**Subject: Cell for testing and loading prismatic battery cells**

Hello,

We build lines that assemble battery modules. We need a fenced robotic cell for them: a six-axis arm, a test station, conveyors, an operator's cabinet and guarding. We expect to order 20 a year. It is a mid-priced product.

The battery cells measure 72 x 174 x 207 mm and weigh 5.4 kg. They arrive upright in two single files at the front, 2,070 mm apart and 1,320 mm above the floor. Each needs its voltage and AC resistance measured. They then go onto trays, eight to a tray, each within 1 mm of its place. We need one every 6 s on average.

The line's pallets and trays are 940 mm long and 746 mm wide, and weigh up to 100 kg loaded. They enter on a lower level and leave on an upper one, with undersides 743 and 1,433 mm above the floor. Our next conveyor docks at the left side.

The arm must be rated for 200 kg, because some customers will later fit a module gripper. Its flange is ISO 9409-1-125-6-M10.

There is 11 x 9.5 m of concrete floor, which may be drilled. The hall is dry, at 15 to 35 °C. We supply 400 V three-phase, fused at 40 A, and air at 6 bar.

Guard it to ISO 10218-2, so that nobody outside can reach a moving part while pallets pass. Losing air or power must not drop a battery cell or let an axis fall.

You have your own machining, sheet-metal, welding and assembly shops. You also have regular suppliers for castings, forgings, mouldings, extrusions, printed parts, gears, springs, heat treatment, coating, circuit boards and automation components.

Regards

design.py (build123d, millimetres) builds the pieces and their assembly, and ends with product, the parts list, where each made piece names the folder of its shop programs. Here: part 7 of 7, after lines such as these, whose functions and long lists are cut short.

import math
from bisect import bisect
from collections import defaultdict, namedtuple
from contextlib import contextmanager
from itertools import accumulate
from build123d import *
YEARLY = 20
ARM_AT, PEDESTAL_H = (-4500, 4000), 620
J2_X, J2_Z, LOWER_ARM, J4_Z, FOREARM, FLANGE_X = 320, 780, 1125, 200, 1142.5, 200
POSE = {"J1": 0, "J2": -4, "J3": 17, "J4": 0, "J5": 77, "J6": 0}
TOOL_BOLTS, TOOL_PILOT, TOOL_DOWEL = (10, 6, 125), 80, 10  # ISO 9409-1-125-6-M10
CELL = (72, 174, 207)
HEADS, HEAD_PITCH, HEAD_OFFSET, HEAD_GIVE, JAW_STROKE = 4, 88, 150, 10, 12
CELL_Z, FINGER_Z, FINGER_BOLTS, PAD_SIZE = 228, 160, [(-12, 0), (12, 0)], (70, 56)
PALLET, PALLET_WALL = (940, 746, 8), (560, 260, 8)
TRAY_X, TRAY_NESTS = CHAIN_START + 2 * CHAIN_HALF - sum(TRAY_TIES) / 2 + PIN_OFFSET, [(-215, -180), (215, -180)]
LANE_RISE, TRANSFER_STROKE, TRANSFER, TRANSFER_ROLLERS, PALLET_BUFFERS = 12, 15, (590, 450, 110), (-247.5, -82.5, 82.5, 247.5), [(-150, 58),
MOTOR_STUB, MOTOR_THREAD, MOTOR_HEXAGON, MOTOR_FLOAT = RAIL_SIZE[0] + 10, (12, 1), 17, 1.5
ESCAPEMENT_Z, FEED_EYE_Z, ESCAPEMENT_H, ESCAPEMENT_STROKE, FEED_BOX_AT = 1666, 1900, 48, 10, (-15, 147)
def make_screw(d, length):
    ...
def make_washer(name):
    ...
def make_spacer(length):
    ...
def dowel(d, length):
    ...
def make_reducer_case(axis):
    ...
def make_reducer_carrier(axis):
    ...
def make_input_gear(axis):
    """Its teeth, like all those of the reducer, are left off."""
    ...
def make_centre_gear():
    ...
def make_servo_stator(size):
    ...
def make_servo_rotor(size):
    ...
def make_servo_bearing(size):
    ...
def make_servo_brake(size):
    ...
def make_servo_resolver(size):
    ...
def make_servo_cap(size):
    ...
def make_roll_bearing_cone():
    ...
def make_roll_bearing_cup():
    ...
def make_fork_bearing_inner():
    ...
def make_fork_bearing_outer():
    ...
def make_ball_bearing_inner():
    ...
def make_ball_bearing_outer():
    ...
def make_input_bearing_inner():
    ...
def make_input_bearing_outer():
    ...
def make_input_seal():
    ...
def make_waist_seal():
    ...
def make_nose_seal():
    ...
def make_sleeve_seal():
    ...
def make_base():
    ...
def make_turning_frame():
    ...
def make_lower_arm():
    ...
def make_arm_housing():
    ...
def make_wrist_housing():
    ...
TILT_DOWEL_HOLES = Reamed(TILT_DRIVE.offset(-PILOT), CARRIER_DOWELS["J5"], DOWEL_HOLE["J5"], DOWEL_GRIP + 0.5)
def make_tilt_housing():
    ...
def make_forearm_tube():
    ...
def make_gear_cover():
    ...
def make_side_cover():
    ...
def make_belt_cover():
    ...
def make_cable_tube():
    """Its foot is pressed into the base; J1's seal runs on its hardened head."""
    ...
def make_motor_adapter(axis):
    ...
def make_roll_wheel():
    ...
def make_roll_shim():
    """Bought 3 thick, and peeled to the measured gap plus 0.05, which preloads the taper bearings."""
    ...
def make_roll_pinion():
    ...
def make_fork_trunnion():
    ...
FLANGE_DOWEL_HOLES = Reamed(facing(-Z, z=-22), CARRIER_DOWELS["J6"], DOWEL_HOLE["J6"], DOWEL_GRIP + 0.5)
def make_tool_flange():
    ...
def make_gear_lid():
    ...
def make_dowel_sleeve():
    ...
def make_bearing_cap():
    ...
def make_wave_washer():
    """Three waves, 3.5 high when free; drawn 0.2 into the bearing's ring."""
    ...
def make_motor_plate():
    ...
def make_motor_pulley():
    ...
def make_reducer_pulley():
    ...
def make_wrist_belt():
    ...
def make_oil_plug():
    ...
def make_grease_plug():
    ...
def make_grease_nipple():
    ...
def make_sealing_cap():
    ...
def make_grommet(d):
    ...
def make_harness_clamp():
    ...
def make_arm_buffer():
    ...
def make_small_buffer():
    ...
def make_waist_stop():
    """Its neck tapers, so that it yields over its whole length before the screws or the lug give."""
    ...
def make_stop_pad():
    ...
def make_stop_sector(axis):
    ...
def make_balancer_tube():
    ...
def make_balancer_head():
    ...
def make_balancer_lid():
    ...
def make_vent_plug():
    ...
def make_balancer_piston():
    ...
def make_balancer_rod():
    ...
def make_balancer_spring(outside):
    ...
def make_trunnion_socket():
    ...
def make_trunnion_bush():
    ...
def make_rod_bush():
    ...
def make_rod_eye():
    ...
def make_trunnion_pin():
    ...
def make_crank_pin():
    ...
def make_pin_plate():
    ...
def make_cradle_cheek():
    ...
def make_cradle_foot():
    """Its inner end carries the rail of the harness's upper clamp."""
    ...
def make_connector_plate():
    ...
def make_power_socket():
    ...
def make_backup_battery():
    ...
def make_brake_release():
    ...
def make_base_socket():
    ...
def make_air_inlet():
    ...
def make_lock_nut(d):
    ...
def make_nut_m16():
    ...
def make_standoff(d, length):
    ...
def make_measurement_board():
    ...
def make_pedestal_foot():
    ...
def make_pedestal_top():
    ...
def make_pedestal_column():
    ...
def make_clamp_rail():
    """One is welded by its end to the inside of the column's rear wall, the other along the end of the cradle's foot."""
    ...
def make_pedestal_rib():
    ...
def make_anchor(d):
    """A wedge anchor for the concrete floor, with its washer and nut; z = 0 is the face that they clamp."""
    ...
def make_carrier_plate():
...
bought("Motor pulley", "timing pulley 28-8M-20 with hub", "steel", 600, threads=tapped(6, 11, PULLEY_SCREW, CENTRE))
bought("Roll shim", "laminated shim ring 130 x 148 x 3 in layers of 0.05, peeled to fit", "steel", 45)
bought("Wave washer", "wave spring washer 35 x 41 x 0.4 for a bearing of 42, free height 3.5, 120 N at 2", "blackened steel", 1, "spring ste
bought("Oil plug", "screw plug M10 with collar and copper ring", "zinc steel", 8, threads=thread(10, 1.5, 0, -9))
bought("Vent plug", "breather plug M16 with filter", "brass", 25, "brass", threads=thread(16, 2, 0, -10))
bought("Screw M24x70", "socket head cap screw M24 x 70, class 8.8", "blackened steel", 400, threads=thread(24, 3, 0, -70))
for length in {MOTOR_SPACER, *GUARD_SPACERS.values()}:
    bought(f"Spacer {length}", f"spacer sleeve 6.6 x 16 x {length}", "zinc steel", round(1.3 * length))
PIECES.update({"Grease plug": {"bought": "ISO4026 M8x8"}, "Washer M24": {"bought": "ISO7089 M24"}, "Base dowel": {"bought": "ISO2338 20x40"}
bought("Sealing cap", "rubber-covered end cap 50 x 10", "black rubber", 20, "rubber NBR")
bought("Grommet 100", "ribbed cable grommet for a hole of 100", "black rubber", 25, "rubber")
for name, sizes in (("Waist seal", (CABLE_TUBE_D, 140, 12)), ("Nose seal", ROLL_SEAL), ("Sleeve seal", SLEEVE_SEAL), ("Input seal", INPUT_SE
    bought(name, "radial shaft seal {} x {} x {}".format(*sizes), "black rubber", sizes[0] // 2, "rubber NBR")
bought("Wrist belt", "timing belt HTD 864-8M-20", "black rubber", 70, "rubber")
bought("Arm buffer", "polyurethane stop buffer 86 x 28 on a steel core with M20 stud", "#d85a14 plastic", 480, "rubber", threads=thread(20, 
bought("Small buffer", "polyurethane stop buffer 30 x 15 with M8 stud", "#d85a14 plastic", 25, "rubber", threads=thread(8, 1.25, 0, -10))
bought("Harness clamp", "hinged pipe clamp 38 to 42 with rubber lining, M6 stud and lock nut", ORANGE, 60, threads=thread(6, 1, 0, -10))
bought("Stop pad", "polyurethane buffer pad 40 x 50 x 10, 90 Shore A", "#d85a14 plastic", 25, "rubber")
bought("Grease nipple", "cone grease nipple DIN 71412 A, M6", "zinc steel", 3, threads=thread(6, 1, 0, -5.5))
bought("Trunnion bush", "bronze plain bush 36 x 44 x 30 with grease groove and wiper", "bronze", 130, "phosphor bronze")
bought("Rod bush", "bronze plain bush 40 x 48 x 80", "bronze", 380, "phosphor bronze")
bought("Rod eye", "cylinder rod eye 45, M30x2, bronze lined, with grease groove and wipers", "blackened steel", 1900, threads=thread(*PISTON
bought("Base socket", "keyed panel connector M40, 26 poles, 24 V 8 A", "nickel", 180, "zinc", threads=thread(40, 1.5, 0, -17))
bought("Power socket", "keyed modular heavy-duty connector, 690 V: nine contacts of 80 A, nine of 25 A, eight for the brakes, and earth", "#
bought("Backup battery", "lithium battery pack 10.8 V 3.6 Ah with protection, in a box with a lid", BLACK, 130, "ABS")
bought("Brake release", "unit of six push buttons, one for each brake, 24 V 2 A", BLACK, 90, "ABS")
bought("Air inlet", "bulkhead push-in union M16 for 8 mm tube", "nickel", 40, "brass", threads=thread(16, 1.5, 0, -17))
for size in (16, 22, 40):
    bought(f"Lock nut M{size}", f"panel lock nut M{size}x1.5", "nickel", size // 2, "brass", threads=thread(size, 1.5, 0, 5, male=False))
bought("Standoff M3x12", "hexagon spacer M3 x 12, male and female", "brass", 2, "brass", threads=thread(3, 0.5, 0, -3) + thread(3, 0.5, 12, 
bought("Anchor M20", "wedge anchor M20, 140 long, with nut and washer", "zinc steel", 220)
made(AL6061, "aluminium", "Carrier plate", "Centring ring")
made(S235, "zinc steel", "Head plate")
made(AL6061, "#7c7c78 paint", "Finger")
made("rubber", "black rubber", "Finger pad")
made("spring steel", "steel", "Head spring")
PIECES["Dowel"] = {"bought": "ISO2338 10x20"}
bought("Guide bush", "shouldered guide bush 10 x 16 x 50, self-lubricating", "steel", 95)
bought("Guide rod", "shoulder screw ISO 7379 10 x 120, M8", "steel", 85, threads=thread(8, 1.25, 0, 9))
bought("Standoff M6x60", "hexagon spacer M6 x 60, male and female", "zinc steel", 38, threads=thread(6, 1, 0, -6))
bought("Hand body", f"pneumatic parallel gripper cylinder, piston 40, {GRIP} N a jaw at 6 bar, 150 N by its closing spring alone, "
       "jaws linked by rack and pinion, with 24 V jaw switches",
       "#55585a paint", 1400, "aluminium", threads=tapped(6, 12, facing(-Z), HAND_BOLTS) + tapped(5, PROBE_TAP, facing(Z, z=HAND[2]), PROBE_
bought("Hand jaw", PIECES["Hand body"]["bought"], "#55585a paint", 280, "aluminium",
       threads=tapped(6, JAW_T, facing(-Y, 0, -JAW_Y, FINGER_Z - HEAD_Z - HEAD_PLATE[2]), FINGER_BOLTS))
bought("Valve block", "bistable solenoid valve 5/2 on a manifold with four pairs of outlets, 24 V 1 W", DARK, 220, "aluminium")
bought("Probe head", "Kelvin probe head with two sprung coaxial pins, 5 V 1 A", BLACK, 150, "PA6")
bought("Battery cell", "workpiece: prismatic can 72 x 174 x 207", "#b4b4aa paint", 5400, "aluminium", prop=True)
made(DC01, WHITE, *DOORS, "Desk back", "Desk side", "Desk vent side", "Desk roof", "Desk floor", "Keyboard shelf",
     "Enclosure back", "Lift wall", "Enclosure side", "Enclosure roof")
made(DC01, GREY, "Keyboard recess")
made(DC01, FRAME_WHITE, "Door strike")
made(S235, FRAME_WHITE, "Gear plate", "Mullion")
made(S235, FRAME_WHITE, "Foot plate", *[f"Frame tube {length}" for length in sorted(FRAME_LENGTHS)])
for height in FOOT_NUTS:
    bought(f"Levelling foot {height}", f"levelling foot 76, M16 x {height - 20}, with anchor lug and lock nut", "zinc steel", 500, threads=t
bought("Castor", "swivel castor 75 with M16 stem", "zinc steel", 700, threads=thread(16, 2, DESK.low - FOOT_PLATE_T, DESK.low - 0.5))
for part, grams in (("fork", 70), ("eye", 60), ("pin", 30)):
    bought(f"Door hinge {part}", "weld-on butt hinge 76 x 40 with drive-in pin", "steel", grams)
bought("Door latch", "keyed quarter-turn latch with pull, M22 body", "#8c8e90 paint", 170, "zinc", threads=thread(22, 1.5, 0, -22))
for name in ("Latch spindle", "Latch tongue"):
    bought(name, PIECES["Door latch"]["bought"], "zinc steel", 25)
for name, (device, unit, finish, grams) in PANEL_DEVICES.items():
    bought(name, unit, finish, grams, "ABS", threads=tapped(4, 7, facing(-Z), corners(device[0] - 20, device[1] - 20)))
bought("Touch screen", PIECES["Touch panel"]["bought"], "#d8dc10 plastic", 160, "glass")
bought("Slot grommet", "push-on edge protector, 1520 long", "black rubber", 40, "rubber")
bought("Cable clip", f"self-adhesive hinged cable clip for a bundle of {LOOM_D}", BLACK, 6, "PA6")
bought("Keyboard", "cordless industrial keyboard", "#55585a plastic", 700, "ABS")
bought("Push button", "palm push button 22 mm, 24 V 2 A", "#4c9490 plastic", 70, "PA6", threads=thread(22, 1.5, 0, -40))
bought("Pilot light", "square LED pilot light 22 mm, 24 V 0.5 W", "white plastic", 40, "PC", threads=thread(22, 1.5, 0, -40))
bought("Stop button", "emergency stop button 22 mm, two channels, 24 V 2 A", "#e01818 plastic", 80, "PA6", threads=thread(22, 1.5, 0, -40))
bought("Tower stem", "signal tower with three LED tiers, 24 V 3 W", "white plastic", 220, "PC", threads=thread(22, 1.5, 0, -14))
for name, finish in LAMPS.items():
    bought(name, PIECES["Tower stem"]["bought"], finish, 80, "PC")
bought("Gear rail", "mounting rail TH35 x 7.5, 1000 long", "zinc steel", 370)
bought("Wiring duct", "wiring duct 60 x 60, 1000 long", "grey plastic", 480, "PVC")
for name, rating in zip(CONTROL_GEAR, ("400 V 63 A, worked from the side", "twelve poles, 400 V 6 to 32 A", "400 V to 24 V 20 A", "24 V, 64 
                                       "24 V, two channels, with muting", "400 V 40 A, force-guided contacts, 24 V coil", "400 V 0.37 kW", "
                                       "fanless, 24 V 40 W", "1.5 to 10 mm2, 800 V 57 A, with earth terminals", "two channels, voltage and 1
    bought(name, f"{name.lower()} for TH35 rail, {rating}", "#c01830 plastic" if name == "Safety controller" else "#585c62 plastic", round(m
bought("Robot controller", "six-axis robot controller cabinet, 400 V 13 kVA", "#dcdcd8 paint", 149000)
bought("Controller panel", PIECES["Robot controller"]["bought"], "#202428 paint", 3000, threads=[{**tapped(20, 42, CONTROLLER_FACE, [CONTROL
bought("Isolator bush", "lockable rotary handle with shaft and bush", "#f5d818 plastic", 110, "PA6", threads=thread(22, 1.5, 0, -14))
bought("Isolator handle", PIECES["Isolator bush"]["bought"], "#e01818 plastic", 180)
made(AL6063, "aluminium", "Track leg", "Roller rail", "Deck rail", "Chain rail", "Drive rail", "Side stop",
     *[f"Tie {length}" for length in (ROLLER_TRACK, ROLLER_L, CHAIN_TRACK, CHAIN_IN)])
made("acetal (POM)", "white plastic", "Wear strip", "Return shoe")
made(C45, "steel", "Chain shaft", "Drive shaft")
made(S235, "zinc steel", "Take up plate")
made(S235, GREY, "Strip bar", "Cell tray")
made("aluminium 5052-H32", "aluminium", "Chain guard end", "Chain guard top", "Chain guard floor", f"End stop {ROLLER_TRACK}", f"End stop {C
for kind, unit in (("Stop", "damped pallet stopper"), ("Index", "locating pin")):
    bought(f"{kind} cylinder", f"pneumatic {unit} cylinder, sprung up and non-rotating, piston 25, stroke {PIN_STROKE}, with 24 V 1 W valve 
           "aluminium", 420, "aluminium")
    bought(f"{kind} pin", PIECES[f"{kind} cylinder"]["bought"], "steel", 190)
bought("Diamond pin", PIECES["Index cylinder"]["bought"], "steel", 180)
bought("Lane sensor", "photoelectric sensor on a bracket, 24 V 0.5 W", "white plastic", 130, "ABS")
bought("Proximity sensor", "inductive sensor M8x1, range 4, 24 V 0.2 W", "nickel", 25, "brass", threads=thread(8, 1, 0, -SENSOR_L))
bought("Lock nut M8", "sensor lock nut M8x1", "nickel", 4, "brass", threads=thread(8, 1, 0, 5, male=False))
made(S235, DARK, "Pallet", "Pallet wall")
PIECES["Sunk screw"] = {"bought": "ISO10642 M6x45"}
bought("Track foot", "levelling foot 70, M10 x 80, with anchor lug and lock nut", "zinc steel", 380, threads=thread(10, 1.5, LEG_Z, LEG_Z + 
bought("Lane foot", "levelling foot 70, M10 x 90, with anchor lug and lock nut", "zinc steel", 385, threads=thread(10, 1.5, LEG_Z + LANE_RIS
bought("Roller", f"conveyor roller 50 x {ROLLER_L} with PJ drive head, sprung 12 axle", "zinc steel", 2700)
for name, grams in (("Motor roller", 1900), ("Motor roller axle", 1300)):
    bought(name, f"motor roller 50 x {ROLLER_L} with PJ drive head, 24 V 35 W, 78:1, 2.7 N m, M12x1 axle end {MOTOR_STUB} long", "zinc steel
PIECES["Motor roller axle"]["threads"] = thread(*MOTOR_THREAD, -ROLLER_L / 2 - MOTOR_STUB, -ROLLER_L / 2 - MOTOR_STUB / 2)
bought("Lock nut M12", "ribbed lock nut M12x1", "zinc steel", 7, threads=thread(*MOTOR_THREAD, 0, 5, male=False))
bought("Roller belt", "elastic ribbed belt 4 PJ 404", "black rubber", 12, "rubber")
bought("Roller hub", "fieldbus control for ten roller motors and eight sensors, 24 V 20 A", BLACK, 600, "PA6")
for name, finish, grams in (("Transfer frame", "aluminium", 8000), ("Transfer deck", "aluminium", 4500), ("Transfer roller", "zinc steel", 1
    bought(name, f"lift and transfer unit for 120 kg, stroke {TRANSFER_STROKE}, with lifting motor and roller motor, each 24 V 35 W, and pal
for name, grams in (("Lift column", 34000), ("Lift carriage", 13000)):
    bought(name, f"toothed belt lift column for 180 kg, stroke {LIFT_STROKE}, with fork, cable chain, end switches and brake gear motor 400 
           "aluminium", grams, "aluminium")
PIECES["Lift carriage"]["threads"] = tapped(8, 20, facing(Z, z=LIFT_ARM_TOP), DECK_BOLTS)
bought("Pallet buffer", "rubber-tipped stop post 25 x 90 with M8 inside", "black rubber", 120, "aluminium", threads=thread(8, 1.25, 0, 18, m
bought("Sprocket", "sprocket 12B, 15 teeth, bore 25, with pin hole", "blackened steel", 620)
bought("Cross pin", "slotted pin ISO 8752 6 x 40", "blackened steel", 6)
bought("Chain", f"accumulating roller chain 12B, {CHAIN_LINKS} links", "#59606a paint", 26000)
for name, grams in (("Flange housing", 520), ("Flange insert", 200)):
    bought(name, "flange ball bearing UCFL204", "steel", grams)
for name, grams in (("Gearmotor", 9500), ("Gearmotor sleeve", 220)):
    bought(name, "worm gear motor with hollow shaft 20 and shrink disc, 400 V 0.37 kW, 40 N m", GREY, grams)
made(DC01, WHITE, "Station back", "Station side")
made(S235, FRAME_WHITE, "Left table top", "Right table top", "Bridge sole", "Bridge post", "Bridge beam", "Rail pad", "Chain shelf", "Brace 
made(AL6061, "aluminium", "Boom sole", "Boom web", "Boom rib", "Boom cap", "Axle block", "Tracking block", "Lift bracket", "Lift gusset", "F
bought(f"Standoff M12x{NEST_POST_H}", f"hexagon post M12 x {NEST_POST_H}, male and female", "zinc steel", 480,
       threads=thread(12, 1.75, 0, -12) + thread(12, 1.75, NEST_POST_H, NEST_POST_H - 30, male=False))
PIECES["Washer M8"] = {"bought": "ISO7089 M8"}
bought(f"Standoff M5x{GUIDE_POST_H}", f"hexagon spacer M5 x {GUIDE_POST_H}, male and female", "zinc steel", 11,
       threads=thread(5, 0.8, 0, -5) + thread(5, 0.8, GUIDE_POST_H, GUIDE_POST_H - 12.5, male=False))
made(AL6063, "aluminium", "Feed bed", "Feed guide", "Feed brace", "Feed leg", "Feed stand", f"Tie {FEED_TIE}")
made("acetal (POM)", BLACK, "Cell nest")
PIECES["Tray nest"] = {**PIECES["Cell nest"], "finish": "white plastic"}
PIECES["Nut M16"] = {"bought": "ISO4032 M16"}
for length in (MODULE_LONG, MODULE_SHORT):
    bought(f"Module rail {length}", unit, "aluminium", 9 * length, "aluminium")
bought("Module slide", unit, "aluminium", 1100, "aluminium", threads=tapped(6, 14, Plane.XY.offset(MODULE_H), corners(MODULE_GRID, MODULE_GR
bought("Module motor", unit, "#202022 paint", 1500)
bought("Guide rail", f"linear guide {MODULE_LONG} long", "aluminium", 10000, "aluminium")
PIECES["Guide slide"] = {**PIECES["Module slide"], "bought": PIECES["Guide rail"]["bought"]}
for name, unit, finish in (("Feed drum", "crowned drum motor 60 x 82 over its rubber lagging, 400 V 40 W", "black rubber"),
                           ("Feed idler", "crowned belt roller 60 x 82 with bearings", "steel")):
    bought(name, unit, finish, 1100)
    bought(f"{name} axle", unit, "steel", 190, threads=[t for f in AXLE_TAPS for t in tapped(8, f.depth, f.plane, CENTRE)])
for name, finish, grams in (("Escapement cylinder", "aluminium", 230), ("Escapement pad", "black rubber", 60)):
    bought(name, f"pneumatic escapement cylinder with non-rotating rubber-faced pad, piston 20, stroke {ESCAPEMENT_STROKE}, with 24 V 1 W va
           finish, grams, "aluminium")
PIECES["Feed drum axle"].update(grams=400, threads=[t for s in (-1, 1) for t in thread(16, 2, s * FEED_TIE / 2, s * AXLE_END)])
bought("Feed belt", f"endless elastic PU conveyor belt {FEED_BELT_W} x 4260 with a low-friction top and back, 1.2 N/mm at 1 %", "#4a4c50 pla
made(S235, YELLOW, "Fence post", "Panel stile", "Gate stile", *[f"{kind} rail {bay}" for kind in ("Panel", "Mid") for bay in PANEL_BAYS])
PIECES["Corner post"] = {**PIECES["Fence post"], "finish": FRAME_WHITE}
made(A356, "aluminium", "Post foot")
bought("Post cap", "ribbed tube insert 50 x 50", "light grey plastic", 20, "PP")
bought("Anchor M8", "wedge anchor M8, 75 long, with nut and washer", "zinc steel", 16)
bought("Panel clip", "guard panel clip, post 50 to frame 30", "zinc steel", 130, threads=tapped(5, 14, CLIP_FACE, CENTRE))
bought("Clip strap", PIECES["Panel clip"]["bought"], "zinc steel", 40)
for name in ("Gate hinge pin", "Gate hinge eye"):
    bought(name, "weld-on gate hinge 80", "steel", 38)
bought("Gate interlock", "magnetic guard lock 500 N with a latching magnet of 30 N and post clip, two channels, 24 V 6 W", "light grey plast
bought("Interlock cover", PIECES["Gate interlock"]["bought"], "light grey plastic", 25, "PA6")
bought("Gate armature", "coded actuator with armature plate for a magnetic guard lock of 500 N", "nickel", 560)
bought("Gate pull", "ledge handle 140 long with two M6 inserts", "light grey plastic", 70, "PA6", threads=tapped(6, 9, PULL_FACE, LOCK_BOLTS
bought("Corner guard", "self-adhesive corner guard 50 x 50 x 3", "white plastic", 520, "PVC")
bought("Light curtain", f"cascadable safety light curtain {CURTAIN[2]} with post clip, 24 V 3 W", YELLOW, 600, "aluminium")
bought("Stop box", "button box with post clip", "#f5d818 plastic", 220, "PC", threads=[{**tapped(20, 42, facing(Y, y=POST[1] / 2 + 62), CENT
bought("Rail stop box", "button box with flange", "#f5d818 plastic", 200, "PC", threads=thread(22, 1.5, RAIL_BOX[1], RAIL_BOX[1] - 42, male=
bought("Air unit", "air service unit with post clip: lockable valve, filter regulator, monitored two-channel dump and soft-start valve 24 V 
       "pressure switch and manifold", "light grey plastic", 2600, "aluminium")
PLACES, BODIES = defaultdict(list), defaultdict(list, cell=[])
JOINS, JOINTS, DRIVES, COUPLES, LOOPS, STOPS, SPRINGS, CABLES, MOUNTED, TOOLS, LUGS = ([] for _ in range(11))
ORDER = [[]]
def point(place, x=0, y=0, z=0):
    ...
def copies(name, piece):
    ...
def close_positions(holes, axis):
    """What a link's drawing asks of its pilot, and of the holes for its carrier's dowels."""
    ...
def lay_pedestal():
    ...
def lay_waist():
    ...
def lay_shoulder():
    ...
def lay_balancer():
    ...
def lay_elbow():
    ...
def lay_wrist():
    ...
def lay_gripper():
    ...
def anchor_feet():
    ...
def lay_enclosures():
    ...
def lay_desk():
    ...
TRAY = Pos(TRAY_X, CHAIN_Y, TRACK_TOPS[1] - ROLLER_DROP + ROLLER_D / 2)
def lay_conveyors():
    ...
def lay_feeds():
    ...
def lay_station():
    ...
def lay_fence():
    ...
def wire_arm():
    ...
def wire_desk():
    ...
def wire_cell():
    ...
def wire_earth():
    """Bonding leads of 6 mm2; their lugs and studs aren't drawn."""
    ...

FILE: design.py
def over_tray(height):
    """The arm's moves that hold its cells upright at a height over the tray's first nest."""
    x, y, z = point(TRAY, *TRAY_NESTS[0], PALLET[2] + height)
    across, out = x - ARM_AT[0], y - HEAD_OFFSET - ARM_AT[1]
    wrist = Vector(math.hypot(across, out) - J2_X, z + CELL[2] + CELL_Z + FLANGE_X - PEDESTAL_H - J2_Z)
    fore, span = math.hypot(FOREARM, J4_Z), wrist.length
    j1 = 90 + math.degrees(math.atan2(out, across))
    j2 = 90 - math.degrees(math.atan2(wrist.Y, wrist.X) + math.acos((LOWER_ARM ** 2 + span ** 2 - fore ** 2) / (2 * LOWER_ARM * span)))
    j3 = 90 + math.degrees(math.atan2(J4_Z, FOREARM) - math.acos((LOWER_ARM ** 2 + fore ** 2 - span ** 2) / (2 * LOWER_ARM * fore)))
    return {axis: round(angle - POSE[axis], 3) for axis, angle in zip(POSE, (j1, j2, j3, 0, 90 - j2 - j3, j1 - 180))}


def both(name, value, first=1):
    return {f"{name} {k}": value for k in (first, first + 1)}


if __name__ == "__main__":
    lay_enclosures()
    lay_station()
    lay_pedestal()
    lay_waist()
    lay_shoulder()
    lay_balancer()
    lay_elbow()
    lay_wrist()
    lay_gripper()
    lay_conveyors()
    anchor_feet()
    lay_fence()
    lay_feeds()
    lay_desk()
    wire_arm()
    wire_desk()
    wire_cell()
    wire_earth()
    assembly = Compound(children=[
        *copies("Frame tube 1890", make_frame_tube(1890)),  # Frame tube 1890
        *copies("Frame tube 1750", make_frame_tube(1750)),  # Frame tube 1750
        *copies("Frame tube 870", make_frame_tube(870)),  # Frame tube 870
        *copies("Frame tube 1810", make_frame_tube(1810)),  # Frame tube 1810
        *copies("Lift wall", make_lift_wall()),  # Lift wall
        *copies("Enclosure back", make_enclosure_back()),  # Enclosure back
        *copies("Enclosure side", make_enclosure_side()),  # Enclosure side
        *copies("Enclosure roof", make_enclosure_roof()),  # Enclosure roof
        *copies("Foot plate", make_foot_plate()),  # Foot plate
        *copies("Door hinge fork", make_door_hinge_fork()),  # Door hinge fork
        *copies("Door strike", make_door_strike()),  # Door strike
        *copies("Mullion", make_mullion()),  # Mullion
        *copies("Levelling foot 110", make_levelling_foot(110)),  # Levelling foot 110
        *copies("Tower stem", make_tower_stem()),  # Tower stem
        *copies("Green lamp", tower_lamp()),  # Green lamp
        *copies("Amber lamp", tower_lamp()),  # Amber lamp
        *copies("Red lamp", tower_lamp()),  # Red lamp
        *copies("Lock nut M22", make_lock_nut(22)),  # Lock nut M22
        *copies("Lift column", make_lift_column()),  # Lift column
        *copies("Lift carriage", make_lift_carriage()),  # Lift carriage
        *copies("Anchor M8", make_anchor(8)),  # Anchor M8
        *copies("Tie 970", make_tie(970)),  # Tie 970
        *copies("Roller", make_roller()),  # Roller
        *copies("Motor roller", make_motor_roller()),  # Motor roller
        *copies("Motor roller axle", make_motor_roller_axle()),  # Motor roller axle
        *copies("Lock nut M12", make_lock_nut(MOTOR_THREAD[0])),  # Lock nut M12
        *copies("Roller belt", make_roller_belt()),  # Roller belt
        *copies("Deck rail", make_deck_rail()),  # Deck rail
        *copies("Screw M8x60", make_screw(8, 60)),  # Screw M8x60
        *copies("End stop 1050", make_end_stop(1050)),  # End stop 1050
        *copies("Screw M8x25", make_screw(8, 25)),  # Screw M8x25
        *copies("Lane sensor", make_lane_sensor()),  # Lane sensor
        *copies("Screw M8x16", make_screw(8, 16)),  # Screw M8x16
        *copies("Slot washer", make_washer("Slot washer")),  # Slot washer
        *copies("Enclosure door", make_enclosure_door()),  # Enclosure door
        *copies("Door hinge eye", make_door_hinge_eye()),  # Door hinge eye
        *copies("Door latch", make_door_latch()),  # Door latch
        *copies("Latch spindle", make_latch_spindle()),  # Latch spindle
        *copies("Door hinge pin", make_door_hinge_pin()),  # Door hinge pin
        *copies("Latch tongue", make_latch_tongue()),  # Latch tongue
        *copies("Enclosure side door", make_enclosure_side_door()),  # Enclosure side door
        *copies("Frame tube 985", make_frame_tube(985)),  # Frame tube 985
        *copies("Frame tube 3352", make_frame_tube(3352)),  # Frame tube 3352
        *copies("Frame tube 1400", make_frame_tube(1400)),  # Frame tube 1400
        *copies("Frame tube 905", make_frame_tube(905)),  # Frame tube 905
        *copies("Station back", make_station_back()),  # Station back
        *copies("Station side", make_station_side()),  # Station side
        *copies("Left table top", make_table_top("Left")),  # Left table top
        *copies("Right table top", make_table_top("Right")),  # Right table top
        *copies("Brace lug", make_brace_lug()),  # Brace lug
        *copies("Levelling foot 80", make_levelling_foot(80)),  # Levelling foot 80
        *copies("Station door", make_station_door()),  # Station door
        *copies("Station light door", make_station_light_door()),  # Station light door
        *copies("Pilot light", make_pilot_light()),  # Pilot light
        *copies("Grommet 100", make_grommet(100)),  # Grommet 100
        *copies("Valve block", make_valve_block()),  # Valve block
        *copies("Bridge sole", make_bridge_sole()),  # Bridge sole
        *copies("Bridge post", make_bridge_post()),  # Bridge post
        *copies("Frame tube 250", make_frame_tube(250)),  # Frame tube 250
        *copies("Bridge beam", make_bridge_beam()),  # Bridge beam
        *copies("Rail pad", make_rail_pad()),  # Rail pad
        *copies("Chain shelf", make_chain_shelf()),  # Chain shelf
        *copies("Standoff M12x225", make_standoff(12, 225)),  # Standoff M12x225
        *copies("Nest base", make_nest_base()),  # Nest base
        *copies("Screw M12x35", make_screw(12, 35)),  # Screw M12x35
        *copies("Cell nest", make_cell_nest()),  # Cell nest
        *copies("Washer M8", make_washer("Washer M8")),  # Washer M8
        *copies("Screw M8x35", make_screw(8, 35)),  # Screw M8x35
        *copies("Battery cell", make_battery_cell()),  # Battery cell
        *copies("Tie 108", make_tie(108)),  # Tie 108
        *copies("Feed leg", make_feed_leg()),  # Feed leg
        *copies("Feed sole", make_feed_sole()),  # Feed sole
        *copies("Feed brace", make_feed_brace()),  # Feed brace
        *copies("Levelling foot 150", make_levelling_foot(150)),  # Levelling foot 150
        *copies("Nut M16", make_nut_m16()),  # Nut M16
        *copies("Feed stand", make_feed_stand()),  # Feed stand
        *copies("Screw M8x30", make_screw(8, 30)),  # Screw M8x30
        *copies("Screw M8x55", make_screw(8, 55)),  # Screw M8x55
        *copies("Guide rail", make_guide_rail()),  # Guide rail
        *copies("Guide slide", make_guide_slide()),  # Guide slide
        *copies("Screw M6x16", make_screw(6, 16)),  # Screw M6x16
        *copies("Module rail 1300", make_module_rail(1300)),  # Module rail 1300
        *copies("Module slide", make_module_slide()),  # Module slide
        *copies("Module motor", make_module_motor()),  # Module motor
        *copies("Boom sole", make_boom_sole()),  # Boom sole
        *copies("Boom web", make_boom_web()),  # Boom web
        *copies("Boom rib", make_boom_rib()),  # Boom rib
        *copies("Boom cap", make_boom_cap()),  # Boom cap
        *copies("Screw M6x20", make_screw(6, 20)),  # Screw M6x20
        *copies("Module rail 540", make_module_rail(540)),  # Module rail 540
        *copies("Screw M6x25", make_screw(6, 25)),  # Screw M6x25
        *copies("Lift bracket", make_lift_bracket()),  # Lift bracket
        *copies("Lift gusset", make_lift_gusset()),  # Lift gusset
        *copies("Hand body", make_hand_body()),  # Hand body
        *copies("Hand jaw", make_hand_jaw()),  # Hand jaw
        *copies("Finger", make_finger()),  # Finger
        *copies("Finger pad", make_finger_pad()),  # Finger pad
        *copies("Probe head", make_probe_head()),  # Probe head
        *copies("Pedestal foot", make_pedestal_foot()),  # Pedestal foot
        *copies("Pedestal column", make_pedestal_column()),  # Pedestal column
        *copies("Clamp rail", make_clamp_rail()),  # Clamp rail
        *copies("Pedestal rib", make_pedestal_rib()),  # Pedestal rib
        *copies("Pedestal top", make_pedestal_top()),  # Pedestal top
        *copies("Base dowel", dowel(20, 40)),  # Base dowel
        *copies("Anchor M20", make_anchor(20)),  # Anchor M20
        *copies("Turning frame", make_turning_frame()),  # Turning frame
        *copies("J1 reducer case", make_reducer_case("J1")),  # J1 reducer case
        *copies("J1 reducer carrier", make_reducer_carrier("J1")),  # J1 reducer carrier
        *copies("Centre gear", make_centre_gear()),  # Centre gear
        *copies("Screw M12x60", make_screw(12, 60)),  # Screw M12x60
        *copies("Base", make_base()),  # Base
        *copies("Screw M16x50", make_screw(16, 50)),  # Screw M16x50
        *copies("Cable tube", make_cable_tube()),  # Cable tube
        *copies("Waist seal", make_waist_seal()),  # Waist seal
        *copies("Washer M24", make_washer("Washer M24")),  # Washer M24
        *copies("Screw M24x70", make_screw(24, 70)),  # Screw M24x70
        *copies("Grease plug", make_grease_plug()),  # Grease plug
        *copies("Waist stop", make_waist_stop()),  # Waist stop
        *copies("Screw M16x65", make_screw(16, 65)),  # Screw M16x65
        *copies("Stop pad", make_stop_pad()),  # Stop pad
        *copies("Oil plug", make_oil_plug()),  # Oil plug
        *copies("Large servo stator", make_servo_stator("Large")),  # Large servo stator
        *copies("Large servo rotor", make_servo_rotor("Large")),  # Large servo rotor
        *copies("Large servo brake", make_servo_brake("Large")),  # Large servo brake
        *copies("Large servo resolver", make_servo_resolver("Large")),  # Large servo resolver
        *copies("Large servo cap", make_servo_cap("Large")),  # Large servo cap
        *copies("Large servo bearing", make_servo_bearing("Large")),  # Large servo bearing
        *copies("J1 input gear", make_input_gear("J1")),  # J1 input gear
        *copies("Screw M10x25", make_screw(10, 25)),  # Screw M10x25
        *copies("Connector plate", make_connector_plate()),  # Connector plate
        *copies("Base socket", make_base_socket()),  # Base socket
        *copies("Lock nut M40", make_lock_nut(40)),  # Lock nut M40
        *copies("Air inlet", make_air_inlet()),  # Air inlet
        *copies("Lock nut M16", make_lock_nut(16)),  # Lock nut M16
        *copies("Power socket", make_power_socket()),  # Power socket
        *copies("Backup battery", make_backup_battery()),  # Backup battery
        *copies("Brake release", make_brake_release()),  # Brake release
        *copies("Screw M4x8", make_screw(4, 8)),  # Screw M4x8
        *copies("Standoff M3x12", make_standoff(3, 12)),  # Standoff M3x12
        *copies("Measurement board", make_measurement_board()),  # Measurement board
        *copies("Screw M3x6", make_screw(3, 6)),  # Screw M3x6
        *copies("J2 reducer case", make_reducer_case("J2")),  # J2 reducer case
        *copies("J2 reducer carrier", make_reducer_carrier("J2")),  # J2 reducer carrier
        *copies("Screw M12x55", make_screw(12, 55)),  # Screw M12x55
        *copies("J2 stop sector", make_stop_sector("J2")),  # J2 stop sector
        *copies("Screw M12x100", make_screw(12, 100)),  # Screw M12x100
        *copies("Small buffer", make_small_buffer()),  # Small buffer
        *copies("Sealing cap", make_sealing_cap()),  # Sealing cap
        *copies("Lower arm", make_lower_arm()),  # Lower arm
        *copies("Arm buffer", make_arm_buffer()),  # Arm buffer
        *copies("Screw M16x55", make_screw(16, 55)),  # Screw M16x55
        *copies("Long servo stator", make_servo_stator("Long")),  # Long servo stator
        *copies("Long servo rotor", make_servo_rotor("Long")),  # Long servo rotor
        *copies("Long servo brake", make_servo_brake("Long")),  # Long servo brake
        *copies("Long servo resolver", make_servo_resolver("Long")),  # Long servo resolver
        *copies("Long servo cap", make_servo_cap("Long")),  # Long servo cap
        *copies("Long servo bearing", make_servo_bearing("Long")),  # Long servo bearing
        *copies("J2 input gear", make_input_gear("J2")),  # J2 input gear
        *copies("Cradle foot", make_cradle_foot()),  # Cradle foot
        *copies("Cradle cheek", make_cradle_cheek()),  # Cradle cheek
        *copies("Balancer tube", make_balancer_tube()),  # Balancer tube
        *copies("Balancer head", make_balancer_head()),  # Balancer head
        *copies("Trunnion socket", make_trunnion_socket()),  # Trunnion socket
        *copies("Trunnion bush", make_trunnion_bush()),  # Trunnion bush
        *copies("Rod bush", make_rod_bush()),  # Rod bush
        *copies("Balancer spring 212", make_balancer_spring(212)),  # Balancer spring 212
        *copies("Balancer spring 172", make_balancer_spring(172)),  # Balancer spring 172
        *copies("Balancer spring 132", make_balancer_spring(132)),  # Balancer spring 132
        *copies("Balancer rod", make_balancer_rod()),  # Balancer rod
        *copies("Balancer piston", make_balancer_piston()),  # Balancer piston
        *copies("Rod eye", make_rod_eye()),  # Rod eye
        *copies("Balancer lid", make_balancer_lid()),  # Balancer lid
        *copies("Trunnion pin", make_trunnion_pin()),  # Trunnion pin
        *copies("Grease nipple", make_grease_nipple()),  # Grease nipple
        *copies("Crank pin", make_crank_pin()),  # Crank pin
        *copies("Pin plate", make_pin_plate()),  # Pin plate
        *copies("Screw M16x30", make_screw(16, 30)),  # Screw M16x30
        *copies("Vent plug", make_vent_plug()),  # Vent plug
        *copies("Arm housing", make_arm_housing()),  # Arm housing
        *copies("J3 reducer case", make_reducer_case("J3")),  # J3 reducer case
        *copies("J3 reducer carrier", make_reducer_carrier("J3")),  # J3 reducer carrier
        *copies("Screw M12x50", make_screw(12, 50)),  # Screw M12x50
        *copies("J3 stop sector", make_stop_sector("J3")),  # J3 stop sector
        *copies("Screw M12x65", make_screw(12, 65)),  # Screw M12x65
        *copies("Roll bearing cup", make_roll_bearing_cup()),  # Roll bearing cup
        *copies("Roll bearing cone", make_roll_bearing_cone()),  # Roll bearing cone
        *copies("Nose seal", make_nose_seal()),  # Nose seal
        *copies("Forearm tube", make_forearm_tube()),  # Forearm tube
        *copies("J4 motor adapter", make_motor_adapter("J4")),  # J4 motor adapter
        *copies("Medium servo stator", make_servo_stator("Medium")),  # Medium servo stator
        *copies("Medium servo rotor", make_servo_rotor("Medium")),  # Medium servo rotor
        *copies("Medium servo brake", make_servo_brake("Medium")),  # Medium servo brake
        *copies("Medium servo resolver", make_servo_resolver("Medium")),  # Medium servo resolver
        *copies("Medium servo cap", make_servo_cap("Medium")),  # Medium servo cap
        *copies("Medium servo bearing", make_servo_bearing("Medium")),  # Medium servo bearing
        *copies("J4 input gear", make_input_gear("J4")),  # J4 input gear
        *copies("J4 reducer case", make_reducer_case("J4")),  # J4 reducer case
        *copies("J4 reducer carrier", make_reducer_carrier("J4")),  # J4 reducer carrier
        *copies("Screw M8x70", make_screw(8, 70)),  # Screw M8x70
        *copies("Roll pinion", make_roll_pinion()),  # Roll pinion

        *copies("Screw M10x35", make_screw(10, 35)),  # Screw M10x35
        *copies("Roll shim", make_roll_shim()),  # Roll shim
        *copies("Roll wheel", make_roll_wheel()),  # Roll wheel
        *copies("Dowel sleeve", make_dowel_sleeve()),  # Dowel sleeve
        *copies("Gear cover", make_gear_cover()),  # Gear cover
        *copies("Screw M6x45", make_screw(6, 45)),  # Screw M6x45
        *copies("Sleeve seal", make_sleeve_seal()),  # Sleeve seal
        *copies("Harness clamp", make_harness_clamp()),  # Harness clamp
        *copies("J3 input gear", make_input_gear("J3")),  # J3 input gear
        *copies("Dowel", dowel(TOOL_DOWEL, 20)),  # Dowel
        *copies("Wrist housing", make_wrist_housing()),  # Wrist housing
        *copies("Tilt housing", make_tilt_housing()),  # Tilt housing
        *copies("J5 reducer case", make_reducer_case("J5")),  # J5 reducer case
        *copies("J5 reducer carrier", make_reducer_carrier("J5")),  # J5 reducer carrier
        *copies("J5 input gear", make_input_gear("J5")),  # J5 input gear
        *copies("Gear lid", make_gear_lid()),  # Gear lid
        *copies("Input seal", make_input_seal()),  # Input seal
        *copies("Screw M10x65", make_screw(10, 65)),  # Screw M10x65
        *copies("Input bearing inner", make_input_bearing_inner()),  # Input bearing inner
        *copies("Input bearing outer", make_input_bearing_outer()),  # Input bearing outer
        *copies("Hard washer M12", make_washer("Hard washer M12")),  # Hard washer M12
        *copies("Fork trunnion", make_fork_trunnion()),  # Fork trunnion
        *copies("Screw M6x65", make_screw(6, 65)),  # Screw M6x65
        *copies("Fork bearing inner", make_fork_bearing_inner()),  # Fork bearing inner
        *copies("Fork bearing outer", make_fork_bearing_outer()),  # Fork bearing outer
        *copies("Spacer 22", make_spacer(22)),  # Spacer 22
        *copies("Motor plate", make_motor_plate()),  # Motor plate
        *copies("Screw M8x20", make_screw(8, 20)),  # Screw M8x20
        *copies("Wide washer M6", make_washer("Wide washer M6")),  # Wide washer M6
        *copies("Screw M6x50", make_screw(6, 50)),  # Screw M6x50
        *copies("Motor pulley", make_motor_pulley()),  # Motor pulley
        *copies("Reducer pulley", make_reducer_pulley()),  # Reducer pulley
        *copies("Wrist belt", make_wrist_belt()),  # Wrist belt
        *copies("Belt cover", make_belt_cover()),  # Belt cover
        *copies("Ball bearing inner", make_ball_bearing_inner()),  # Ball bearing inner
        *copies("Ball bearing outer", make_ball_bearing_outer()),  # Ball bearing outer
        *copies("Wave washer", make_wave_washer()),  # Wave washer
        *copies("Bearing cap", make_bearing_cap()),  # Bearing cap
        *copies("Screw M5x14", make_screw(5, 14)),  # Screw M5x14
        *copies("J6 motor adapter", make_motor_adapter("J6")),  # J6 motor adapter
        *copies("Small servo stator", make_servo_stator("Small")),  # Small servo stator
        *copies("Small servo rotor", make_servo_rotor("Small")),  # Small servo rotor
        *copies("Small servo brake", make_servo_brake("Small")),  # Small servo brake
        *copies("Small servo resolver", make_servo_resolver("Small")),  # Small servo resolver
        *copies("Small servo cap", make_servo_cap("Small")),  # Small servo cap
        *copies("Small servo bearing", make_servo_bearing("Small")),  # Small servo bearing
        *copies("J6 input gear", make_input_gear("J6")),  # J6 input gear
        *copies("J6 reducer case", make_reducer_case("J6")),  # J6 reducer case
        *copies("J6 reducer carrier", make_reducer_carrier("J6")),  # J6 reducer carrier
        *copies("Tool flange", make_tool_flange()),  # Tool flange
        *copies("Side cover", make_side_cover()),  # Side cover
        *copies("Screw M6x35", make_screw(6, 35)),  # Screw M6x35
        *copies("Screw M10x40", make_screw(10, 40)),  # Screw M10x40
        *copies("Centring ring", make_centring_ring()),  # Centring ring
        *copies("Carrier plate", make_carrier_plate()),  # Carrier plate
        *copies("Guide bush", make_guide_bush()),  # Guide bush
        *copies("Head spring", make_head_spring()),  # Head spring
        *copies("Head plate", make_head_plate()),  # Head plate
        *copies("Standoff M6x60", make_standoff(6, 60)),  # Standoff M6x60
        *copies("Guide rod", make_guide_rod()),  # Guide rod
        *copies("Roller rail", make_roller_rail()),  # Roller rail
        *copies("Roller hub", make_roller_hub()),  # Roller hub
        *copies("Tie 1050", make_tie(1050)),  # Tie 1050
        *copies("Track leg", make_track_leg()),  # Track leg
        *copies("Lane foot", make_track_foot(LANE_RISE)),  # Lane foot
        *copies("Pallet", make_pallet()),  # Pallet
        *copies("Pallet wall", make_pallet_wall()),  # Pallet wall
        *copies("Chain shaft", make_chain_shaft()),  # Chain shaft
        *copies("Tie 720", make_tie(720)),  # Tie 720
        *copies("Sprocket", make_sprocket()),  # Sprocket
        *copies("Cross pin", make_cross_pin()),  # Cross pin
        *copies("Strip bar", make_strip_bar()),  # Strip bar
        *copies("Sunk screw", make_sunk_screw()),  # Sunk screw
        *copies("Wear strip", make_wear_strip()),  # Wear strip
        *copies("Chain rail", make_chain_rail()),  # Chain rail
        *copies("Flange housing", make_flange_housing()),  # Flange housing
        *copies("Flange insert", make_flange_insert()),  # Flange insert
        *copies("Transfer frame", make_transfer_frame()),  # Transfer frame
        *copies("Transfer deck", make_transfer_deck()),  # Transfer deck
        *copies("Transfer roller", make_transfer_roller()),  # Transfer roller
        *copies("Drive shaft", make_drive_shaft()),  # Drive shaft
        *copies("Take up plate", make_take_up_plate()),  # Take up plate
        *copies("Drive rail", make_drive_rail()),  # Drive rail
        *copies("Gearmotor", make_gearmotor()),  # Gearmotor
        *copies("Gearmotor sleeve", make_gearmotor_sleeve()),  # Gearmotor sleeve
        *copies("Proximity sensor", make_proximity_sensor()),  # Proximity sensor
        *copies("Lock nut M8", make_lock_nut(8)),  # Lock nut M8
        *copies("Stop cylinder", make_stop_cylinder()),  # Stop cylinder
        *copies("Stop pin", make_stop_pin()),  # Stop pin
        *copies("Chain", make_chain()),  # Chain
        *copies("Chain guard end", make_chain_guard_end()),  # Chain guard end
        *copies("Chain guard top", make_chain_guard_top()),  # Chain guard top
        *copies("Spacer 50", make_spacer(50)),  # Spacer 50
        *copies("Chain guard floor", make_chain_guard_floor()),  # Chain guard floor
        *copies("Screw M6x80", make_screw(6, 80)),  # Screw M6x80
        *copies("End stop 800", make_end_stop(800)),  # End stop 800
        *copies("Pallet buffer", make_pallet_buffer()),  # Pallet buffer
        *copies("Side stop", make_side_stop()),  # Side stop
        *copies("Index cylinder", make_index_cylinder()),  # Index cylinder
        *copies("Index pin", make_index_pin()),  # Index pin
        *copies("Diamond pin", make_diamond_pin()),  # Diamond pin
        *copies("Rail stop box", make_rail_stop_box()),  # Rail stop box
        *copies("Stop button", make_stop_button()),  # Stop button
        *copies("Tie 800", make_tie(800)),  # Tie 800
        *copies("Return shoe", make_return_shoe()),  # Return shoe
        *copies("Track foot", make_track_foot()),  # Track foot
        *copies("Cell tray", make_cell_tray()),  # Cell tray
        *copies("Tray nest", make_tray_nest()),  # Tray nest
        *copies("Post foot", make_post_foot()),  # Post foot
        *copies("Corner post", make_corner_post()),  # Corner post
        *copies("Post cap", make_post_cap()),  # Post cap
        *copies("Fence post", make_fence_post()),  # Fence post
        *copies("Panel stile", make_panel_stile()),  # Panel stile
        *copies("Panel rail 850", make_panel_rail(850)),  # Panel rail 850
        *copies("Mid rail 850", make_mid_rail(850)),  # Mid rail 850
        *copies("Mesh 744", make_mesh(744)),  # Mesh 744
        *copies("Panel clip", make_panel_clip()),  # Panel clip
        *copies("Clip strap", make_clip_strap()),  # Clip strap
        *copies("Screw M5x30", make_screw(5, 30)),  # Screw M5x30
        *copies("Panel rail 650", make_panel_rail(650)),  # Panel rail 650
        *copies("Mid rail 650", make_mid_rail(650)),  # Mid rail 650
        *copies("Mesh 544", make_mesh(544)),  # Mesh 544
        *copies("Panel rail 1050", make_panel_rail(1050)),  # Panel rail 1050
        *copies("Mid rail 1050", make_mid_rail(1050)),  # Mid rail 1050
        *copies("Mesh 560", make_mesh(560)),  # Mesh 560
        *copies("Mesh 220", make_mesh(220)),  # Mesh 220
        *copies("Mesh 244", make_mesh(244)),  # Mesh 244
        *copies("Gate stile", make_gate_stile()),  # Gate stile
        *copies("Gate hinge pin", make_gate_hinge_pin()),  # Gate hinge pin
        *copies("Gate hinge eye", make_gate_hinge_eye()),  # Gate hinge eye
        *copies("Gate pull", make_gate_pull()),  # Gate pull
        *copies("Gate armature", make_gate_armature()),  # Gate armature
        *copies("Gate interlock", make_gate_interlock()),  # Gate interlock
        *copies("Interlock cover", make_interlock_cover()),  # Interlock cover
        *copies("Panel rail 350", make_panel_rail(350)),  # Panel rail 350
        *copies("Mid rail 350", make_mid_rail(350)),  # Mid rail 350
        *copies("Panel rail 500", make_panel_rail(500)),  # Panel rail 500
        *copies("Mid rail 500", make_mid_rail(500)),  # Mid rail 500
        *copies("Mesh 394", make_mesh(394)),  # Mesh 394
        *copies("Mesh 944", make_mesh(944)),  # Mesh 944
        *copies("Air unit", make_air_unit()),  # Air unit
        *copies("Stop box", make_stop_box()),  # Stop box
        *copies("Light curtain", make_light_curtain()),  # Light curtain
        *copies("Corner guard", make_corner_guard()),  # Corner guard
        *copies("Feed bed", make_feed_bed()),  # Feed bed
        *copies("Feed drum axle", make_feed_drum_axle()),  # Feed drum axle
        *copies("Feed drum", make_feed_drum()),  # Feed drum
        *copies("Feed idler axle", make_feed_idler_axle()),  # Feed idler axle
        *copies("Feed idler", make_feed_idler()),  # Feed idler
        *copies("Feed belt", make_feed_belt()),  # Feed belt
        *copies("Feed side", make_feed_side()),  # Feed side
        *copies("Screw M5x20", make_screw(5, 20)),  # Screw M5x20
        *copies("Tracking block", make_tracking_block()),  # Tracking block
        *copies("Axle block", make_axle_block()),  # Axle block
        *copies("Standoff M5x25", make_standoff(5, 25)),  # Standoff M5x25
        *copies("Feed guide", make_feed_guide()),  # Feed guide
        *copies("Feed stop", make_feed_stop()),  # Feed stop
        *copies("Escapement cylinder", make_escapement_cylinder()),  # Escapement cylinder
        *copies("Escapement pad", make_escapement_pad()),  # Escapement pad
        *copies("Frame tube 1690", make_frame_tube(1690)),  # Frame tube 1690
        *copies("Frame tube 1180", make_frame_tube(1180)),  # Frame tube 1180
        *copies("Frame tube 460", make_frame_tube(460)),  # Frame tube 460
        *copies("Gear plate", make_gear_plate()),  # Gear plate
        *copies("Desk back", make_desk_back()),  # Desk back
        *copies("Desk side", make_desk_side()),  # Desk side
        *copies("Desk vent side", make_desk_vent_side()),  # Desk vent side
        *copies("Desk roof", make_desk_roof()),  # Desk roof
        *copies("Desk floor", make_desk_floor()),  # Desk floor
        *copies("Castor", make_castor()),  # Castor
        *copies("Slot grommet", make_slot_grommet()),  # Slot grommet
        *copies("Cable clip", make_cable_clip()),  # Cable clip
        *copies("Filter fan", make_filter_fan()),  # Filter fan
        *copies("Socket panel", make_socket_panel()),  # Socket panel
        *copies("Gear rail", make_gear_rail()),  # Gear rail
        *copies("Wiring duct", make_wiring_duct()),  # Wiring duct
        *copies("Terminal row", rail_device("Terminal row")),  # Terminal row
        *copies("Inverter", rail_device("Inverter")),  # Inverter
        *copies("Servo drive", rail_device("Servo drive")),  # Servo drive
        *copies("Power supply", rail_device("Power supply")),  # Power supply
        *copies("Breaker row", rail_device("Breaker row")),  # Breaker row
        *copies("Contactor", rail_device("Contactor")),  # Contactor
        *copies("Cell tester", rail_device("Cell tester")),  # Cell tester
        *copies("Main isolator", make_main_isolator()),  # Main isolator
        *copies("Logic controller", rail_device("Logic controller")),  # Logic controller
        *copies("Safety controller", rail_device("Safety controller")),  # Safety controller
        *copies("Network switch", rail_device("Network switch")),  # Network switch
        *copies("Cell computer", rail_device("Cell computer")),  # Cell computer
        *copies("Desk lower door", make_desk_lower_door()),  # Desk lower door
        *copies("Isolator bush", make_isolator_bush()),  # Isolator bush
        *copies("Isolator handle", make_isolator_handle()),  # Isolator handle
        *copies("Desk upper door", make_desk_upper_door()),  # Desk upper door
        *copies("Keyboard recess", make_keyboard_recess()),  # Keyboard recess
        *copies("Keyboard shelf", make_keyboard_shelf()),  # Keyboard shelf
        *copies("Keyboard", make_keyboard()),  # Keyboard
        *copies("Monitor", make_monitor()),  # Monitor
        *copies("Touch panel", make_touch_panel()),  # Touch panel
        *copies("Touch screen", make_touch_screen()),  # Touch screen
        *copies("Push button", make_push_button()),  # Push button
        *copies("Robot controller", make_robot_controller()),  # Robot controller
        *copies("Controller panel", make_controller_panel()),  # Controller panel
    ])
    product = {
        "name": "Robotic battery assembly cell", "part_of": "battery module assembly line", "yearly": YEARLY, "pieces": PIECES, "bodies": dict(BODIES), "joins": JOINS,
        "joints": JOINTS, "stops": STOPS, "loops": LOOPS, "couples": COUPLES, "springs": SPRINGS, "drives": DRIVES, "tools": TOOLS,
        # Rails: 3 x 400 V with neutral and earth, fused 40 A by the works, by the D22 cable to the terminal row, the main isolator and the breakers.
        #   400 V 32 A, D18: robot controller. Its six drives (J1-J3 80 A peak, J4-J6 25 A) and its 24 V 6 A brake supply reach the
        #     base's power socket by the D34 cable, and each motor, brake and resolver by a hybrid cable of its own (D14, D14, D14, D11, D11, D10).
        #     The brake release unit hangs on the brake supply (D5). The resolver pairs meet on the measurement board, which has its
        #     battery (D3) and answers by the D10 cable; that also serves the gripper's valve and jaw switches (D6, D3).
        #     The seven cables and the air line that pass J1 are polyurethane robot types, rated for torsion of +/-360 degrees a metre.
        #   400 V 16 A behind the two contactors: six inverters for the chain gearmotors, the pallet lifts with their brakes and end
        #     switches (D10) and the drum motors (D7); a power supply, 24 V 20 A, for each lane's hub (D12, with the fieldbus), which
        #     serves the motor rollers, the transfers and the eyes of lanes and decks (D5); one phase and neutral, 230 V 16 A: six servo
        #     drives for the gantries' motors, brakes and encoders (D9, D11).
        #   24 V 20 A from the third power supply: logic controller (buttons, lights, towers, sensors, valves of gantries, escapements and pins,
        #     D4 to D6), cell tester (probe heads, by the D6 cables of the gantries' jaw switches), computer, monitor, touch panel, fan and
        #     safety controller. Seven stop buttons, the gate's lock, the light curtains, their eight muting sensors and the two dock sensors
        #     (D4 to D6) go to the safety controller, which drops both contactors, the air unit's two dump valves (D8, with the pressure
        #     switch) and, by another D8 cable, the robot controller's drives.
        #   Earth: a core in each power cable, and leads to the cabinet's doors, the fence and every frame.
        #   Air, 6 bar, by D12 to the air unit, and all from there: D8 lines to the arm's base and the gantries' valves, D6 to pins and
        #     escapements. Under 5 bar no cycle starts; without air the grippers' springs keep their cells and the pins stay up.
        "cables": CABLES, "order": ORDER[0], "stands": False,
        "mounted": MOUNTED,  # pedestal, fence and all feet are anchored; the robot controller only stands on the floor
        "tolerances": {"Tilt housing": close_positions(TILT_DOWEL_HOLES, "J5"), "Tool flange": close_positions(FLANGE_DOWEL_HOLES, "J6")},
        "spec": {"grams": 1_170_000 + 4_600_000,
                 "volts": 400, "watts": 18000, "mates": [["Tool flange-1", "PCD 125"]]},

        "show": [{"move": {"J3": -22, "J5": 22, "gantry 2 lift": 40, "gantry 1 lift": 40, "jaw 5": JAW_STROKE, "feed drum 1": 200, "feed drum 2": 200,
                           **both("escapement", ESCAPEMENT_STROKE), **both("pallet lift", 100)}, "seconds": 0.8},
                 {"move": {"J1": 80, "J4": 40, "J5": -5, "J6": -70, "gantry 2 travel": 328, "gantry 2 reach": 230, "gantry 1 travel": 363, "gantry 1 reach": -470,
                           "chain drive 2": -200, **both("pallet lift", 290)}, "seconds": 1.5},
                 {"move": {**over_tray(300), "gantry 2 lift": -205, "gantry 1 lift": -205, "chain drive 2": -400, **both("pallet lift", 480)}, "seconds": 1.5},
                 {"move": {**over_tray(25), "jaw 6": JAW_STROKE, "gantry 1 lift": 40, **both("pallet lift", 590)}, "seconds": 0.9},
                 {"move": {**over_tray(0.1), "gantry 1 travel": 65, "gantry 1 reach": -447, **both("pallet lift", LIFT_STROKE),
                           **both("transfer", TRANSFER_STROKE, 3)}, "seconds": 0.9},
                 {"move": {**{f"jaw {k + 1}": JAW_STROKE for k in range(HEADS)}, "gantry 1 lift": -205, "transfer 3 roller": 300, "transfer 4 roller": 300,
                           **both("motor roller", 300), **both("motor roller", 300, 3), **both("motor roller", 300, 7)}, "seconds": 0.7}],
    }
